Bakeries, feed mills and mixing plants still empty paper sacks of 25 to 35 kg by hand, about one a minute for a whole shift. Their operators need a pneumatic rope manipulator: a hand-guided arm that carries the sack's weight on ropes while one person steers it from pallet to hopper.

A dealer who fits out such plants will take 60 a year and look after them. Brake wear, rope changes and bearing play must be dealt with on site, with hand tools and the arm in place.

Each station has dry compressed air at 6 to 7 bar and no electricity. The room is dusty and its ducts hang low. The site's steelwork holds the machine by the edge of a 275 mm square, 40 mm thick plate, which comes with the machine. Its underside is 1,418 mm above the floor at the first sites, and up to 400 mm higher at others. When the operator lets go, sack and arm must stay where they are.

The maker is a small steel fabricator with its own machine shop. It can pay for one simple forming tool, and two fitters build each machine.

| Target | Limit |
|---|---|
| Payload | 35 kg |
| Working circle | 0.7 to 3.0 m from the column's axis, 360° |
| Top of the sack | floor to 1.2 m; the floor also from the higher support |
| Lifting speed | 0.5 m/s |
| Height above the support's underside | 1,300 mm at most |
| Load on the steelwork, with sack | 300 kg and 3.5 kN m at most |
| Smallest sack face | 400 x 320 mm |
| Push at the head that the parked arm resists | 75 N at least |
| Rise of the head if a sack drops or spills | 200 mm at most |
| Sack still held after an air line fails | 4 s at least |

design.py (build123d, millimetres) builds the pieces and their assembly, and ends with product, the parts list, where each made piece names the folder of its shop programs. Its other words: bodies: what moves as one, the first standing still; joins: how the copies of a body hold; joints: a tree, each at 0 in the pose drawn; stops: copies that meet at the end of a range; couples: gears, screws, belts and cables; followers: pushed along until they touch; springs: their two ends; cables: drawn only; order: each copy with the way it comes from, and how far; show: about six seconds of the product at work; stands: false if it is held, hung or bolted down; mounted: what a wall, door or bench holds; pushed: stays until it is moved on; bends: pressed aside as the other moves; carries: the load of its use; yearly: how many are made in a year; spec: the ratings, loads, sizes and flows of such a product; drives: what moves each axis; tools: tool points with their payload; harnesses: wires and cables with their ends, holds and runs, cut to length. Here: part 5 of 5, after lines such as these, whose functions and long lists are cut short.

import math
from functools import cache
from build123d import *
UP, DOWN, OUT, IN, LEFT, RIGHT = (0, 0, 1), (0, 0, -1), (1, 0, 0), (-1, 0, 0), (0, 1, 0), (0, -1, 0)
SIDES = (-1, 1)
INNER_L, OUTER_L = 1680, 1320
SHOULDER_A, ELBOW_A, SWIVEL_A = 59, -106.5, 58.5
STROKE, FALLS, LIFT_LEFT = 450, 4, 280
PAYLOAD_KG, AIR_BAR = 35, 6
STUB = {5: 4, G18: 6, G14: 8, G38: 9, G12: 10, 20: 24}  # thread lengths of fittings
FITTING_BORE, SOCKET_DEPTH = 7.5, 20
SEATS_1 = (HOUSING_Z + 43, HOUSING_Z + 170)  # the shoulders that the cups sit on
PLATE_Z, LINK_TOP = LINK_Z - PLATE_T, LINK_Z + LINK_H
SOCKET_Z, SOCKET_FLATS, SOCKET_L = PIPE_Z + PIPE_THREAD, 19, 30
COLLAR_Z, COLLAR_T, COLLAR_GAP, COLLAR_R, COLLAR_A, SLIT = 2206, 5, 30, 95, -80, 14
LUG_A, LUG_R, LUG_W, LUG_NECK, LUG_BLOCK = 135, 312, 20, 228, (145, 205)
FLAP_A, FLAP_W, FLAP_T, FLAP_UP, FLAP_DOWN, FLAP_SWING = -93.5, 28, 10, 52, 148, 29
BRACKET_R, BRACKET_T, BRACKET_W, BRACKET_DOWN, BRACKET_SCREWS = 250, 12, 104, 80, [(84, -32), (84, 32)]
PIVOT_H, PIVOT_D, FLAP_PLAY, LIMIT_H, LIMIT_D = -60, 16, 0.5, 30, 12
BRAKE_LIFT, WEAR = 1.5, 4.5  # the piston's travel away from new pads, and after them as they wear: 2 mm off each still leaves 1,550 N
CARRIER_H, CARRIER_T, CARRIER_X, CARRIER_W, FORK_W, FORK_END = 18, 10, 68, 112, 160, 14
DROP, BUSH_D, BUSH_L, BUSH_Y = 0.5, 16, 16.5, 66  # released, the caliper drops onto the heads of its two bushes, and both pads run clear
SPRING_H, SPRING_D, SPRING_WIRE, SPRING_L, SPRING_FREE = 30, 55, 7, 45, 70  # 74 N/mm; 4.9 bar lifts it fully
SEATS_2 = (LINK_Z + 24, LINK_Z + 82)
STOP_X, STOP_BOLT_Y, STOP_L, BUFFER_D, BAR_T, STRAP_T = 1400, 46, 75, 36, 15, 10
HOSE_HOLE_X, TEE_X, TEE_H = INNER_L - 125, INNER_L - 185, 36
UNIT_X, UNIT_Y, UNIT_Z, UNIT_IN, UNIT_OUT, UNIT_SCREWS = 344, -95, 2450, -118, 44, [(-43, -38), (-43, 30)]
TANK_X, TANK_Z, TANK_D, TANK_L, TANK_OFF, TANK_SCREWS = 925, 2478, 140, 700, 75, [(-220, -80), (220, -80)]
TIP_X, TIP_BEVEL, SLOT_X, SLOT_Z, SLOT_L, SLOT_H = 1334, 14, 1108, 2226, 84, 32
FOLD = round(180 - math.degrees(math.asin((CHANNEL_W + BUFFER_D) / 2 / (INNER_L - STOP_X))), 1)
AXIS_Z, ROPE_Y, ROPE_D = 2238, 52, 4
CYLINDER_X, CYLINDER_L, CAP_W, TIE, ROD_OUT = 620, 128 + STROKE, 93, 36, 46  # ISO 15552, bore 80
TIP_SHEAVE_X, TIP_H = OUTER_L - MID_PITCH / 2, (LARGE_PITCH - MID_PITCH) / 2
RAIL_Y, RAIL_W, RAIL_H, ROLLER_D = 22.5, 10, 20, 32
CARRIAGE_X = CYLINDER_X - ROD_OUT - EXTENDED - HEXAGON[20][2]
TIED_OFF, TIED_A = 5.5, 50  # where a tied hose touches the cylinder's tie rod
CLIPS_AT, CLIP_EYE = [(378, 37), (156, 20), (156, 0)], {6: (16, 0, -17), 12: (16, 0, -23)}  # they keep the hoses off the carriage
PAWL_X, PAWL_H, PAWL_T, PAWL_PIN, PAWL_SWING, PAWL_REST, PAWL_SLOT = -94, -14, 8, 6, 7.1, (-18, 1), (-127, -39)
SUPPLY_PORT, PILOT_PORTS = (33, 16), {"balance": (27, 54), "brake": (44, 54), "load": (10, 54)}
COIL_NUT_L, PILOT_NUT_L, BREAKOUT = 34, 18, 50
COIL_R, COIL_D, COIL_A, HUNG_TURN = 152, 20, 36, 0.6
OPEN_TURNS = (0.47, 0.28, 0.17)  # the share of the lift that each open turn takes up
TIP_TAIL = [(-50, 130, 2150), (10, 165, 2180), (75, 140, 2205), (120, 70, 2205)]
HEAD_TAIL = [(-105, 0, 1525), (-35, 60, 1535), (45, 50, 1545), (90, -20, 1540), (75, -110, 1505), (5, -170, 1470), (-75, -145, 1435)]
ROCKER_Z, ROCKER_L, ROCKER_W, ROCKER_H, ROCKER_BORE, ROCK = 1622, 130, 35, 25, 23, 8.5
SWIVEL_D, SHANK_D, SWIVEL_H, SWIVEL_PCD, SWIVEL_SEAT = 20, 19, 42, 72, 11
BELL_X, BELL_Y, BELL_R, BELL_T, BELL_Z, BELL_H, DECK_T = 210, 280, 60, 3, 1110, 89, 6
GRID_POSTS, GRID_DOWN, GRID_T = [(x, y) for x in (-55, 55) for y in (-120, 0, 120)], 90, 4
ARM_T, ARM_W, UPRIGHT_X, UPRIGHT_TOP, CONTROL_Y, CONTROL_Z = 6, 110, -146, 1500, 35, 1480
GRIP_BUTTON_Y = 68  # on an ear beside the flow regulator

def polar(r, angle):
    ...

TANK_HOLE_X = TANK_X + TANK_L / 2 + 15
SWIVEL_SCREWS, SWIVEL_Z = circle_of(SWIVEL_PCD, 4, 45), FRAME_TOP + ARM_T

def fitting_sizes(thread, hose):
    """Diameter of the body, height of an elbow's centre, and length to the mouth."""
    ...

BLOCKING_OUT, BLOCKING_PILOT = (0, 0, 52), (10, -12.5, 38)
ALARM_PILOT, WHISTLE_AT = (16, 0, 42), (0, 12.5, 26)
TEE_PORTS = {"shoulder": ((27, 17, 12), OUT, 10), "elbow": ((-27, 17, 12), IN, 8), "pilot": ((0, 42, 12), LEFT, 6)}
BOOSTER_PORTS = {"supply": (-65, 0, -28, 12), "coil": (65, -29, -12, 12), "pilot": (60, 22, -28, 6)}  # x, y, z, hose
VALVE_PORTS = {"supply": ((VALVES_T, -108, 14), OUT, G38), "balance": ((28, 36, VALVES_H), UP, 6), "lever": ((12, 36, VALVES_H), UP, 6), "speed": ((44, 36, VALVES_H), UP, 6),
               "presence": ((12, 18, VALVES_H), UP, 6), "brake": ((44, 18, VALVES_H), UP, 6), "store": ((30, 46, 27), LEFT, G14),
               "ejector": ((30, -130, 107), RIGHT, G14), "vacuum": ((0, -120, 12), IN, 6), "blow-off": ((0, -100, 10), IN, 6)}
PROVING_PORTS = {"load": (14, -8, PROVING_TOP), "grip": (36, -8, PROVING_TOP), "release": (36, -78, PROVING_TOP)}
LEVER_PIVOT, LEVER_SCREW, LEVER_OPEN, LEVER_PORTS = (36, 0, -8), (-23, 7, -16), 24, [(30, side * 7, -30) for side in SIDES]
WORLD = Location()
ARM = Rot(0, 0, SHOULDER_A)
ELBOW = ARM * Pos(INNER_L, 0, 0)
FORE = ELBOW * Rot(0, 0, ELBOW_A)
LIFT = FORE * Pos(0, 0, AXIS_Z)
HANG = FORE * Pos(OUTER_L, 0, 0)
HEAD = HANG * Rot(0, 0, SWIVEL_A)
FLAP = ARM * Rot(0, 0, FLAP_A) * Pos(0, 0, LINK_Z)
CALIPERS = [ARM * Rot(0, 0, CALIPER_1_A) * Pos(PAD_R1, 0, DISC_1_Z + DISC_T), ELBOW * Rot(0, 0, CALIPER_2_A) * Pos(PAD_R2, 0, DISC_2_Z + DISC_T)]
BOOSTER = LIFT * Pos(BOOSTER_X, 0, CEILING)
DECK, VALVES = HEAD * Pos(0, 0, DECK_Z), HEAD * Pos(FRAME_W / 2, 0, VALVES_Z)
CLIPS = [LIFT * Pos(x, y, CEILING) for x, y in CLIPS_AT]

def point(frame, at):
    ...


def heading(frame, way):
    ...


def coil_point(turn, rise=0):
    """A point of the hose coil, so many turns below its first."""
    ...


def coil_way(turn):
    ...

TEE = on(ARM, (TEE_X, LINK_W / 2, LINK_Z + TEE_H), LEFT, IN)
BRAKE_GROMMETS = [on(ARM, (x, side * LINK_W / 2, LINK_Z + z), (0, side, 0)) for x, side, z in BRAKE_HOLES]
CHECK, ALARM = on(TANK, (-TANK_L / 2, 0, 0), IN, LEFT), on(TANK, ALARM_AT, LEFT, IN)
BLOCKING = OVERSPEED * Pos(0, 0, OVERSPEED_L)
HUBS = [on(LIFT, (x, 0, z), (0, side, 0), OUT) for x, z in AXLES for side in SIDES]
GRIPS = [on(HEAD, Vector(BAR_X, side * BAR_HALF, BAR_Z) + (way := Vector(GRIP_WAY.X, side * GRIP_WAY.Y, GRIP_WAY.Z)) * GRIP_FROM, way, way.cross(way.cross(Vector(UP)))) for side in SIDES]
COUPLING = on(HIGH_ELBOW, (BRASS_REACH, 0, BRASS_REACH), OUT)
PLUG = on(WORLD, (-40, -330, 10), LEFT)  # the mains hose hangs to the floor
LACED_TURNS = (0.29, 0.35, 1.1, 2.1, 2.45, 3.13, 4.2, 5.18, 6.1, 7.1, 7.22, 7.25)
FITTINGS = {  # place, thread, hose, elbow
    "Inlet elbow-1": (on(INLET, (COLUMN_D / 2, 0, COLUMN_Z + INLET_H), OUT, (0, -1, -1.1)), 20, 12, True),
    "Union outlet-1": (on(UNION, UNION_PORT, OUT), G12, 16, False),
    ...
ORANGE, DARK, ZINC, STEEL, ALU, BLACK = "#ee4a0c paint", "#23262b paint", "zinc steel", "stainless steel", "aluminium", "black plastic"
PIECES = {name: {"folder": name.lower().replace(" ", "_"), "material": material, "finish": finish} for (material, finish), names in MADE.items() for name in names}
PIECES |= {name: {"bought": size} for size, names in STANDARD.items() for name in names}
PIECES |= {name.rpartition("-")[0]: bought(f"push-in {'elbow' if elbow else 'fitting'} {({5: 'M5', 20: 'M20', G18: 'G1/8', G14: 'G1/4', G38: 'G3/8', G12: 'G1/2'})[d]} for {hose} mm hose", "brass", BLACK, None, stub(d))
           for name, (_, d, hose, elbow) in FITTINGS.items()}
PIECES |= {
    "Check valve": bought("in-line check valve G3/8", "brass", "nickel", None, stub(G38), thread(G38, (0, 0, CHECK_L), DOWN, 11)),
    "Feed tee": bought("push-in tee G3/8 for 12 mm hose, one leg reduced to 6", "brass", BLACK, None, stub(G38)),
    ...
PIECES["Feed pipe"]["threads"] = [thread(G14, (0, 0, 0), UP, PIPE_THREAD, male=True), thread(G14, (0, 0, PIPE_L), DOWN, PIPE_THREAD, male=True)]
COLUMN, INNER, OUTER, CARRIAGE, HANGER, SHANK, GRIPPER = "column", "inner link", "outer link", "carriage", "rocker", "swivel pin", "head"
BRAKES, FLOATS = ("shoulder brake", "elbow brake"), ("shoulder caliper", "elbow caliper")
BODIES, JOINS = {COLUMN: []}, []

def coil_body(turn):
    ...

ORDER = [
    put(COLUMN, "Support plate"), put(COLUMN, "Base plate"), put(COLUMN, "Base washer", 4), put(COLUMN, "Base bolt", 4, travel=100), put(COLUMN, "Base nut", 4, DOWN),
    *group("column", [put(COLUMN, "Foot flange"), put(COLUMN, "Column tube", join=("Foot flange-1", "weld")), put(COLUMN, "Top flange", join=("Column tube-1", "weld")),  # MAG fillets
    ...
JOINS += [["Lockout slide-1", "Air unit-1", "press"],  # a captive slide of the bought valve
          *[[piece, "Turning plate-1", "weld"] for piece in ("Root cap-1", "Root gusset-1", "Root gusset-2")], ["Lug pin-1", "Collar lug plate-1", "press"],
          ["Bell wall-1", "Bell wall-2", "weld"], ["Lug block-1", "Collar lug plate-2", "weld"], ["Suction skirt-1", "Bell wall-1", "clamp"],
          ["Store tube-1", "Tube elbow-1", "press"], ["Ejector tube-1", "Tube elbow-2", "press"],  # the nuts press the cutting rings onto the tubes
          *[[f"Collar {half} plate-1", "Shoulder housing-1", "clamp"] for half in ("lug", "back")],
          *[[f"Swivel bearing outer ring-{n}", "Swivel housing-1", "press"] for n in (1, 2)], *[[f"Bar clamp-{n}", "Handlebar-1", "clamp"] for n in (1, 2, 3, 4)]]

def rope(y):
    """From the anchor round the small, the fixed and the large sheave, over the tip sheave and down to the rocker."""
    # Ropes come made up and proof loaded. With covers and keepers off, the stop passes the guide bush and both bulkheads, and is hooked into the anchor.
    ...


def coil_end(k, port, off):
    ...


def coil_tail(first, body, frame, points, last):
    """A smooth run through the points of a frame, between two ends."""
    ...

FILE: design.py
def coil(rise, port, tail, finish):
    """A heat-set spiral, bought coiled, 8 m long, and the black guard sleeves on its tails. It is screwed on once the head hangs."""
    turns = [HUNG_TURN + k / 4 for k in range(-2, 28)]
    way = [[coil_body(turn), point(HANG, coil_point(turn, rise)), heading(HANG, coil_way(turn))] for turn in turns]
    upper = coil_tail(coil_end(0, port, tail), OUTER, HANG * Pos(0, 0, rise), TIP_TAIL, way[0])
    lower = coil_tail(way[-1], GRIPPER, HEAD * Pos(0, 0, rise), HEAD_TAIL, coil_end(1, port, tail))
    return [{"d": COIL_D, "finish": finish, "through": upper[2:-1] + way}, *[{"d": COIL_D, "finish": "black rubber", "through": sleeve} for sleeve in (upper[:3], lower)]]


def pilot_tails():
    """At each end the three pilot lines leave their jacket, and each goes by its colour to its own barb."""
    colours, (x0, z0) = ("white plastic", BLACK, "red plastic"), PILOT_PORTS["balance"]
    return [{"d": 6, "finish": colour, "through": [coil_end(k, (x, z), PILOT_NUT_L), coil_end(k, ((x + x0) / 2, z0), BREAKOUT)][::-SIDES[k]]}
            for k in (0, 1) for colour, (x, z) in zip(colours, PILOT_PORTS.values())]


def lacing(turn):
    """A black cord that binds the two coils together."""
    frame, r = HANG * Pos(coil_point(turn)) * Rot(0, 0, COIL_A - 360 * turn), COIL_D / 2
    way = [((r, 0, -r), UP), ((r, 0, r), UP), ((0, 0, 2 * r), IN), ((-r, 0, r), DOWN), ((-r, 0, -r), DOWN), ((0, 0, -2 * r), OUT), ((r, 0, -r), UP)]
    return {"d": 3.5, "finish": BLACK, "through": [[coil_body(turn), point(frame, at), heading(frame, along)] for at, along in way]}


def mouth(name, which=0):
    """The hose end at a fitting; which: 1 for a bulkhead's inner socket, 2 for a tee's branch, 3 for the far end of its run."""
    at, d, hose, elbow = FITTINGS[name]
    _, centre, reach = fitting_sizes(d, hose)
    return port(name, at, *[((reach, 0, centre), OUT) if elbow else ((0, 0, reach), UP), ((0, 0, SOCKET_DEPTH - STUB[d]), DOWN), ((0, reach, centre), LEFT),
                            ((-reach, 0, centre), IN)][which])


def port(name, frame, at, way):
    return {"on": name, "by": "fitting", "at": point(frame, at), "out": heading(frame, way)}


def booster_port(name):
    at = BOOSTER_PORTS[name][:3]
    return port("Booster-1", BOOSTER, at, (at[0], 0, 0))


def valve_port(name):
    return port("Valve block-1", VALVES, *VALVE_PORTS[name][:2])


def proving_port(name):
    return port("Proving valve-1", VALVES, PROVING_PORTS[name], UP)


def tee_port(name):
    return port("Brake tee-1", TEE, *TEE_PORTS[name][:2])


def tie(name, frame, at, along, **more):
    return {"tie": {"tie": name, "at": point(frame, at), "along": heading(frame, along), **more}}


def rod_ties(d, along, **places):
    """Ties, each at its x and side, that hold a hose snug on the inner side of the cylinder's upper tie rods, away from the running ropes."""
    y, z = polar(d / 2 + TIED_OFF, TIED_A)
    return {name: tie("Lift cylinder-1", LIFT, (x, side * (TIE - y), TIE + z), along, after="Cylinder silencer-1")["tie"] for name, (x, side) in places.items()}


def clipped(name, frame, d, along):
    return {"by": name, "at": point(frame, CLIP_EYE[d]), "along": heading(frame, along)}


def led(frame, *points):
    return [point(frame, at) for at in points]


def hose(name, d, colour, start, end, *run, **more):
    return {"name": name, "ends": {"a": start, "b": end}, "runs": [["a", *run, "b"]], "cables": [{"kind": f"{colour} PU hose", "d": d, "from": "a", "to": "b"}], **more}


# Air only, 6 bar. Mains, column, feed pipe, rotary union, shut-off, filter-regulator, check valve, reservoir, elbow, booster, blue coil,
#   head check valve, valve block with the head store, ejector (110 l/min). Steel tube joins the last three.
# Lift: booster, overspeed valve, blocking valve, cylinder feed, burst valve, cylinder. All are full bore in work: 0.5 m/s costs about 12 N at the handle.
# The pale coil holds three pilot lines.
#   Brake: the lever lifts both brakes and opens the blocking valve. Let go, the brakes close through their quick exhausts and the cylinder is shut in.
#     It doesn't start the ejector: the grip button does, and release stops it. Both buttons act only while the other hand holds the lever.
#   Balance: the empty pressure (1.5 bar), or after grip, with 0.2 bar of vacuum under the fleece, the loaded one, set to the sacks in hand
#     (3.4 bar for 25 kg, 4.2 for 35), goes to the booster. The flow regulator spreads the change over 1.5 to 2 s.
#   Load: the cylinder's pressure comes back to the head. Release bleeds the balance down to the empty pressure, and a hanging sack sinks at 0.6 m/s,
#     which the jet on the booster's exhaust sets. Only between 1 and 2 bar, when it rests, does the vacuum change to blow-off. A pulled or leaking
#     line reads under 1 bar with the empty head, and the proving valve then shuts off both buttons, so the line is tried before every grip.
# Light or spilling sack: the overspeed valve shuts the inflow at 0.7 to 0.95 m/s, and the head runs out on the shut-in air; release resets it. A lost sack trips the pawl.
# Burst cylinder feed: the burst valve shuts at the cylinder's port and holds the load.
# Mains lost: the whistle sounds, and 10.9 l of stored air keep brakes and lift in the operator's hands for 6 s and the ejector going for 25 s.
# Burst supply or coil: the head store runs the ejector 3.8 s and the bell holds a paper sack 1.4 s more; setting it down from the top takes 2.2 s.
# In both cases the head sinks only while the lever is held. Set it down before a lock-out, or lower it by the blocking valve's manual release.
HARNESSES = [
    hose("Mains", 12, "black", mouth("Inlet elbow-1"), port("Mains plug-1", PLUG, (0, 0, 45), UP), 1850,
         *led(WORLD, (55, -95, 1610), (-10, -115, 1530), (-50, -190, 1470), (-50, -210, 300), (-45, -230, 40))),
    hose("Column riser", 12, "blue", mouth("Inlet elbow-1", 1), port("Pipe socket-1", WORLD, (0, 0, SOCKET_Z - SOCKET_L), DOWN), 760,  # its slack lets the union lift out
         *led(WORLD, *[(*polar(58, 170 - 90 * k), 1720 + 45 * k) for k in range(5)]), after="Inlet elbow-1"),
    hose("Shoulder supply", 16, "blue", mouth("Union outlet-1"), port("Hose coupling-1", COUPLING, (0, 0, 140), UP), 355, *led(ARM, (-130, -10, 2460), (-150, -70, 2500), (-70, -95, 2555))),
    hose("Reservoir feed", 12, "black", mouth("Unit outlet-1"), mouth("Feed tee-1", 2), 440, *led(ARM, (410, -90, 2340), (460, 0, 2305), (510, 100, 2350))),
    hose("Alarm pilot", 6, "black", mouth("Feed tee-1"), port("Alarm valve-1", ALARM, ALARM_PILOT, OUT), 170),
    hose("Arm supply", 12, "blue", mouth("Reservoir outlet-1"), booster_port("supply"),
         412, *led(ARM, (TANK_HOLE_X + 25, -5, TANK_Z), (HOSE_HOLE_X - 130, -20, 2445), (HOSE_HOLE_X - 50, -5, 2430)), "top",
         605, *led(ELBOW, (-62, 0, 2580), (0, 0, 2500), (0, 0, 2330)), *led(FORE, (60, 0, 2280)), "clip", 164,
         holds={"top": {"by": "Grommet-2", "at": point(ARM, (HOSE_HOLE_X, 0, LINK_TOP - 1)), "along": UP}, "clip": clipped("Supply clip-1", CLIPS[2], 12, OUT)}, after="Elbow screw-1"),
    hose("Coil supply", 12, "blue", booster_port("coil"), mouth("Coil inlet-1") | {"after": "Cover screw-1"}, 317, *led(LIFT, (640, -18, 54)), "tie",
         600, *led(LIFT, (880, -50, 25), (1020, -52, -16), (SLOT_X, -64, -20), (1180, -90, -45), (1240, -95, -100)), holds=rod_ties(12, OUT, tie=(780, -1)), after="Tail screw-1"),
    hose("Cylinder feed", 10, "black", port("Blocking valve-1", BLOCKING, BLOCKING_OUT, UP), mouth("Port elbow-1"), 395, *led(LIFT, (640, 3, 62), (780, -5, 66)), "tie",
         283, *led(LIFT, (990, -51, 25), (1060, -54, 0), (SLOT_X - 15, -66, -3), (1122, -106, 0)), holds=rod_ties(10, OUT, tie=(920, -1)), after="Tail screw-1"),
    hose("Balance pilot", 6, "white", booster_port("pilot"), mouth("Pilot elbow-1"), 446, *led(LIFT, (640, 15, 55), (780, 18, 62)), "tie", 180, "rear",
         297, *led(LIFT, (1170, 22, 56), (1218, 12, 58), (1243, -22, 35)), holds=rod_ties(6, OUT, tie=(900, 1), rear=(1080, 1)), after="Tail screw-1"),
    hose("Blocking pilot", 6, "black", mouth("Pilot elbow-2"), mouth("Pilot tee-1"),
         275, *led(LIFT, (1260, -26, 30), (1222, -20, 64)), "rear", 328, *led(LIFT, (940, 0, 50)), "tie", 248, *led(LIFT, (630, 19, 60)),
         holds=rod_ties(6, IN, tie=(780, 1), rear=(1100, -1)), after="Tail screw-1"),
    hose("Brake pilot", 6, "black", mouth("Pilot tee-1", 3), tee_port("pilot"), 110, *led(LIFT, (450, 37, 60)), "far", 230, "near",
         680, *led(FORE, (60, 14, 2290)), *led(ELBOW, (0, 8, 2330), (0, 8, 2510), (-80, 30, 2575)),
         holds={"far": clipped("Hose clip-1", CLIPS[0], 6, IN), "near": clipped("Hose clip-2", CLIPS[1], 6, IN)}, after="Tail screw-1"),
    hose("Load pilot", 6, "black", mouth("Pilot fitting-5"), mouth("Pilot fitting-4"), 145, *led(LIFT, (1240, -78, -40)), after="Cover screw-1"),
    hose("Elbow brake", 8, "black", tee_port("elbow"), mouth("Elbow brake inlet-1"), 600, *led(ELBOW, (-40, 65, 2490), (35, 30, 2570), (20, -70, 2540), (0, -140, 2430))),
    hose("Shoulder brake", 10, "black", tee_port("shoulder"), mouth("Brake inlet-1"), 165, *led(ARM, (STOP_X, 85, 2433)), "in",
         1260, *led(ARM, (1280, -5, 2425), (760, 0, 2400), (230, 5, 2445)), "out",
         210, *led(ARM, (165, -78, 2490), (120, -90, 2540)), "tie", 660, *led(ARM, (-60, -80, 2540), (-100, 10, 2510), (-10, 140, 2470), (110, 205, 2390)),
         holds=tie("Hose coupling-1", ARM, (48, UNIT_Y, 2546), IN)
         | {name: {"by": f"Brake grommet-{n}", "at": point(at, (0, 0, -1)), "along": heading(ARM, RIGHT)} for n, name, at in zip((1, 2), ("in", "out"), BRAKE_GROMMETS)},
         after="Stop nut-1"),
    hose("Head supply", 14, "black", mouth("Coil outlet-1"), mouth("Valve inlet-1"), 425, *led(HEAD, (0, 48, 1475), (80, 5, 1480), (150, -90, 1420))),
    hose("Balance signal", 6, "black", valve_port("balance"), mouth("Pilot fitting-1"), 320, *led(HEAD, (70, 55, 1445), (-40, 90, 1455))),
    hose("Brake signal", 6, "black", valve_port("brake"), mouth("Pilot fitting-2"), 330, *led(HEAD, (80, 45, 1460), (-40, 75, 1460))),
    hose("Load signal", 6, "red", mouth("Pilot fitting-3"), proving_port("load"), 335, *led(HEAD, (-50, 100, 1440), (55, 40, 1445))),
    hose("Lever signal", 6, "black", port("Lever valve-1", GRIPS[1], LEVER_PORTS[0], DOWN), valve_port("presence"), 330, *led(HEAD, (-60, 85, 1430), (65, 55, 1425))),
    hose("Lever feed", 6, "black", valve_port("lever"), port("Lever valve-1", GRIPS[1], LEVER_PORTS[1], DOWN), 335, *led(HEAD, (70, 50, 1430), (-60, 75, 1410))),
    hose("Release signal", 6, "black", port("Release button-1", HEAD, (UPRIGHT_X + ARM_T + 12, -CONTROL_Y, CONTROL_Z), OUT), proving_port("release"), 300, *led(HEAD, (20, -50, 1480))),
    hose("Grip signal", 6, "black", port("Grip button-1", HEAD, (UPRIGHT_X + ARM_T + 12, GRIP_BUTTON_Y, CONTROL_Z), OUT), proving_port("grip"), 310, *led(HEAD, (20, 55, 1485))),
    hose("Speed bleed", 6, "black", port("Flow regulator-1", HEAD, (UPRIGHT_X + ARM_T + 12, CONTROL_Y, CONTROL_Z), OUT), valve_port("speed"), 310),
    hose("Vacuum sense", 6, "red", mouth("Sense fitting-1") | {"after": "Sense fitting-1"}, valve_port("vacuum"), 110),
    hose("Blow-off", 6, "red", mouth("Blow-off elbow-1") | {"after": "Blow-off elbow-1"}, valve_port("blow-off"), 54),
]


# ---------------------------------------------------------------- joints
def joint(name, kind, parent, child, frame, at, axis, span=None, **more):
    return {"name": name, "type": kind, "on": parent, "moves": child, "at": point(frame, at), "axis": heading(frame, axis), **({"range": span} if span else {}), **more}


TO_LUG = COLLAR_A + LUG_A - SHOULDER_A - FLAP_A
TRAVEL = [-LIFT_LEFT, FALLS * STROKE - LIFT_LEFT]
JOINTS = [
    joint("shoulder", "hinge", COLUMN, INNER, WORLD, (0, 0, sum(SEATS_1) / 2), UP, [TO_LUG - 360, TO_LUG], after={BRAKES[0]: BRAKE_LIFT}, holds_by=["Brake pad-1", "Shoulder disc-1"]),
    joint("elbow", "hinge", INNER, OUTER, ELBOW, (0, 0, sum(SEATS_2) / 2), UP, [-FOLD - ELBOW_A, FOLD - ELBOW_A], after={BRAKES[1]: BRAKE_LIFT}, holds_by=["Brake pad-2", "Elbow disc-1"]),
    joint("lift", "cord", OUTER, HANGER, LIFT, (OUTER_L, ROPE_Y, TIP_H), DOWN, TRAVEL),
    joint("rocker", "hinge", HANGER, SHANK, HANG, (0, 0, ROCKER_Z), OUT, [-ROCK, ROCK], holds_by="load"),
    joint("swivel", "hinge", SHANK, GRIPPER, HANG, (0, 0, SWIVEL_Z + SWIVEL_SEAT + 12), UP),
    joint("piston", "slide", OUTER, CARRIAGE, LIFT, (CYLINDER_X, 0, 0), OUT, [v / FALLS for v in TRAVEL]),
    joint("stop flap", "hinge", INNER, "stop flap", FLAP, (BRACKET_R - FLAP_T / 2, 0, PIVOT_H), OUT, [-FLAP_SWING, FLAP_SWING]),
    joint("lever", "hinge", GRIPPER, "lever", GRIPS[1], LEVER_PIVOT, RIGHT, [0, LEVER_OPEN], holds_by="hand"),
    joint("catch", "hinge", CARRIAGE, "catch", LIFT, (CARRIAGE_X + PAWL_X, 0, PAWL_H), LEFT, [0, PAWL_SWING], holds_by="load"),
    *[joint(name, "slide", INNER, name, at, (0, 0, CARRIER_H), UP, [-DROP, 0], after={brake: BRAKE_LIFT}) for name, brake, at in zip(FLOATS, BRAKES, CALIPERS)],
    *[joint(name, "slide", body, name, at, (0, 0, SPRING_H), UP, [0, BRAKE_LIFT]) for name, body, at in zip(BRAKES, FLOATS, CALIPERS)],
    *[joint(f"sheave {n}", "hinge", CARRIAGE if n < 5 else OUTER, f"sheave {n}", at, (0, 0, ROPE_Y), UP) for n, at in enumerate(HUBS, 1)],
    *[joint(f"roller {n}", "hinge", CARRIAGE, f"roller {n}", at, (0, 0, RAIL_Y), UP) for n, at in enumerate(HUBS[:4], 1)],
    *[joint(coil_body(k), "cord", coil_body(k - 1), coil_body(k), HANG, coil_point(HUNG_TURN + k - 1, -COIL_D / 2), DOWN, [v * share for v in TRAVEL]) for k, share in enumerate(OPEN_TURNS, 1)],
]

product = {
    "name": "Pneumatic two-rope sack manipulator on a column",
    "yearly": 60,
    "pieces": PIECES,
    "bodies": BODIES,
    "joins": JOINS,
    "joints": JOINTS,
    "stops": [*[{"joint": "elbow", "at": side * FOLD - ELBOW_A, "between": ["Outer link-1", "Buffer sleeve-1"]} for side in SIDES],
              *[{"joint": "shoulder", "at": at, "between": ["Stop flap-1", f"Limit pin-{n}"]} for n, at in enumerate((TO_LUG - 360, TO_LUG), 1)],  # the lug swings the flap onto them
              *[{"joint": "catch", "at": at, "between": ["Catch pawl-1", piece]} for at, piece in ((0, "Pawl pin-2"), (PAWL_SWING, "Catch rack-1"))],
              *[{"joint": name, "at": -DROP, "between": [f"Carrier bush-{n}", f"{end} carrier-1"]} for name, n, end in zip(FLOATS, (1, 3), ("Shoulder", "Elbow"))],
              *[{"joint": "rocker", "at": side * ROCK, "between": ["Swivel pin-1", "Rocker-1"]} for side in SIDES]],
    "couples": [{"follows": "piston", "drive": "lift", "ratio": 1 / FALLS, "cable": True},  # it is the piston that pulls the ropes
                *[{"follows": f"roller {n}", "drive": "piston", "friction": True, "between": [f"Roller-{n}", f"Guide rail-{2 - n % 2}"]} for n in (1, 2, 3, 4)],
                *[{"follows": coil_body(k), "drive": "lift", "ratio": share, "cable": True} for k, share in enumerate(OPEN_TURNS, 1)]],
    "followers": [{"joint": "stop flap", "between": ["Stop flap-1", "Lug buffer-1"], "pushed": True}],
    "bends": [["Stroke buffer-1", "Carriage-1"]],
    "springs": [{"copy": f"Brake spring-{n}", "from": [name, point(at, (0, 0, SPRING_H))], "to": [body, point(at, (0, 0, SPRING_H + SPRING_L))]}
                for n, name, body, at in zip((1, 2), BRAKES, FLOATS, CALIPERS)],
    "drives": [{"joint": "lift", "by": ["Lift cylinder-1", "Piston rod-1"], "rated": 640, "peak": 750, "speed": 500},
               *[{"joint": name, "by": [f"Brake barrel-{n}", f"Brake piston-{n}"], "rated": 2280, "peak": 2400, "speed": 10} for n, name in enumerate(BRAKES, 1)]],
    "tools": [{"on": "Support grid-1", "at": point(DECK, (0, 0, -DECK_T - GRID_DOWN - GRID_T)), "payload_kg": PAYLOAD_KG}],
    "cables": [rope(ROPE_Y), rope(-ROPE_Y), *coil(-COIL_D / 2, SUPPLY_PORT, COIL_NUT_L, "#1f6fb0 plastic"), *coil(COIL_D / 2, PILOT_PORTS["balance"], BREAKOUT, "#dfe3e6 plastic"),
               *pilot_tails(), *[lacing(turn) for turn in LACED_TURNS]],
    "harnesses": HARNESSES,
    "order": ORDER,
    "show": [{"move": {"lever": LEVER_OPEN, **dict.fromkeys(BRAKES, BRAKE_LIFT), **dict.fromkeys(FLOATS, -DROP)}, "seconds": 0.4},
             {"move": {"lift": -220}, "seconds": 0.8},
             {"move": {"shoulder": -45, "elbow": 60, "swivel": -45}, "seconds": 2},
             {"move": {"lift": 650}, "seconds": 1.8},
             {"move": {"lift": 0, "shoulder": 0, "elbow": 0, "swivel": 0}, "seconds": 2},
             {"move": dict.fromkeys(("lever", *BRAKES, *FLOATS), 0), "seconds": 0.4}],
    "stands": False,
    "mounted": ["Support plate-1"],
    "carries": [{"on": ["Bell deck-1"], "newtons": round(9.81 * PAYLOAD_KG)}],
    "spec": {"grams": 222000,  # an estimate: 165 kg of machine, 32 kg of base plates and the 25 kg sack
             "loads": [{"in": f"Brake barrel-{n}", "bar": AIR_BAR} for n in (1, 2)],
             "flows": [{"of": "air", "bar": AIR_BAR, "in": [0, 0, SOCKET_Z - SOCKET_L + 5], "out": point(FITTINGS["Union outlet-1"][0], (0, 0, 24)), "bore": 6},
                       {"of": "air", "bar": AIR_BAR, "in": point(COUPLING, (0, 0, 135)), "out": point(FITTINGS["Unit outlet-1"][0], (20, 0, 15)), "bore": 6}]},
}
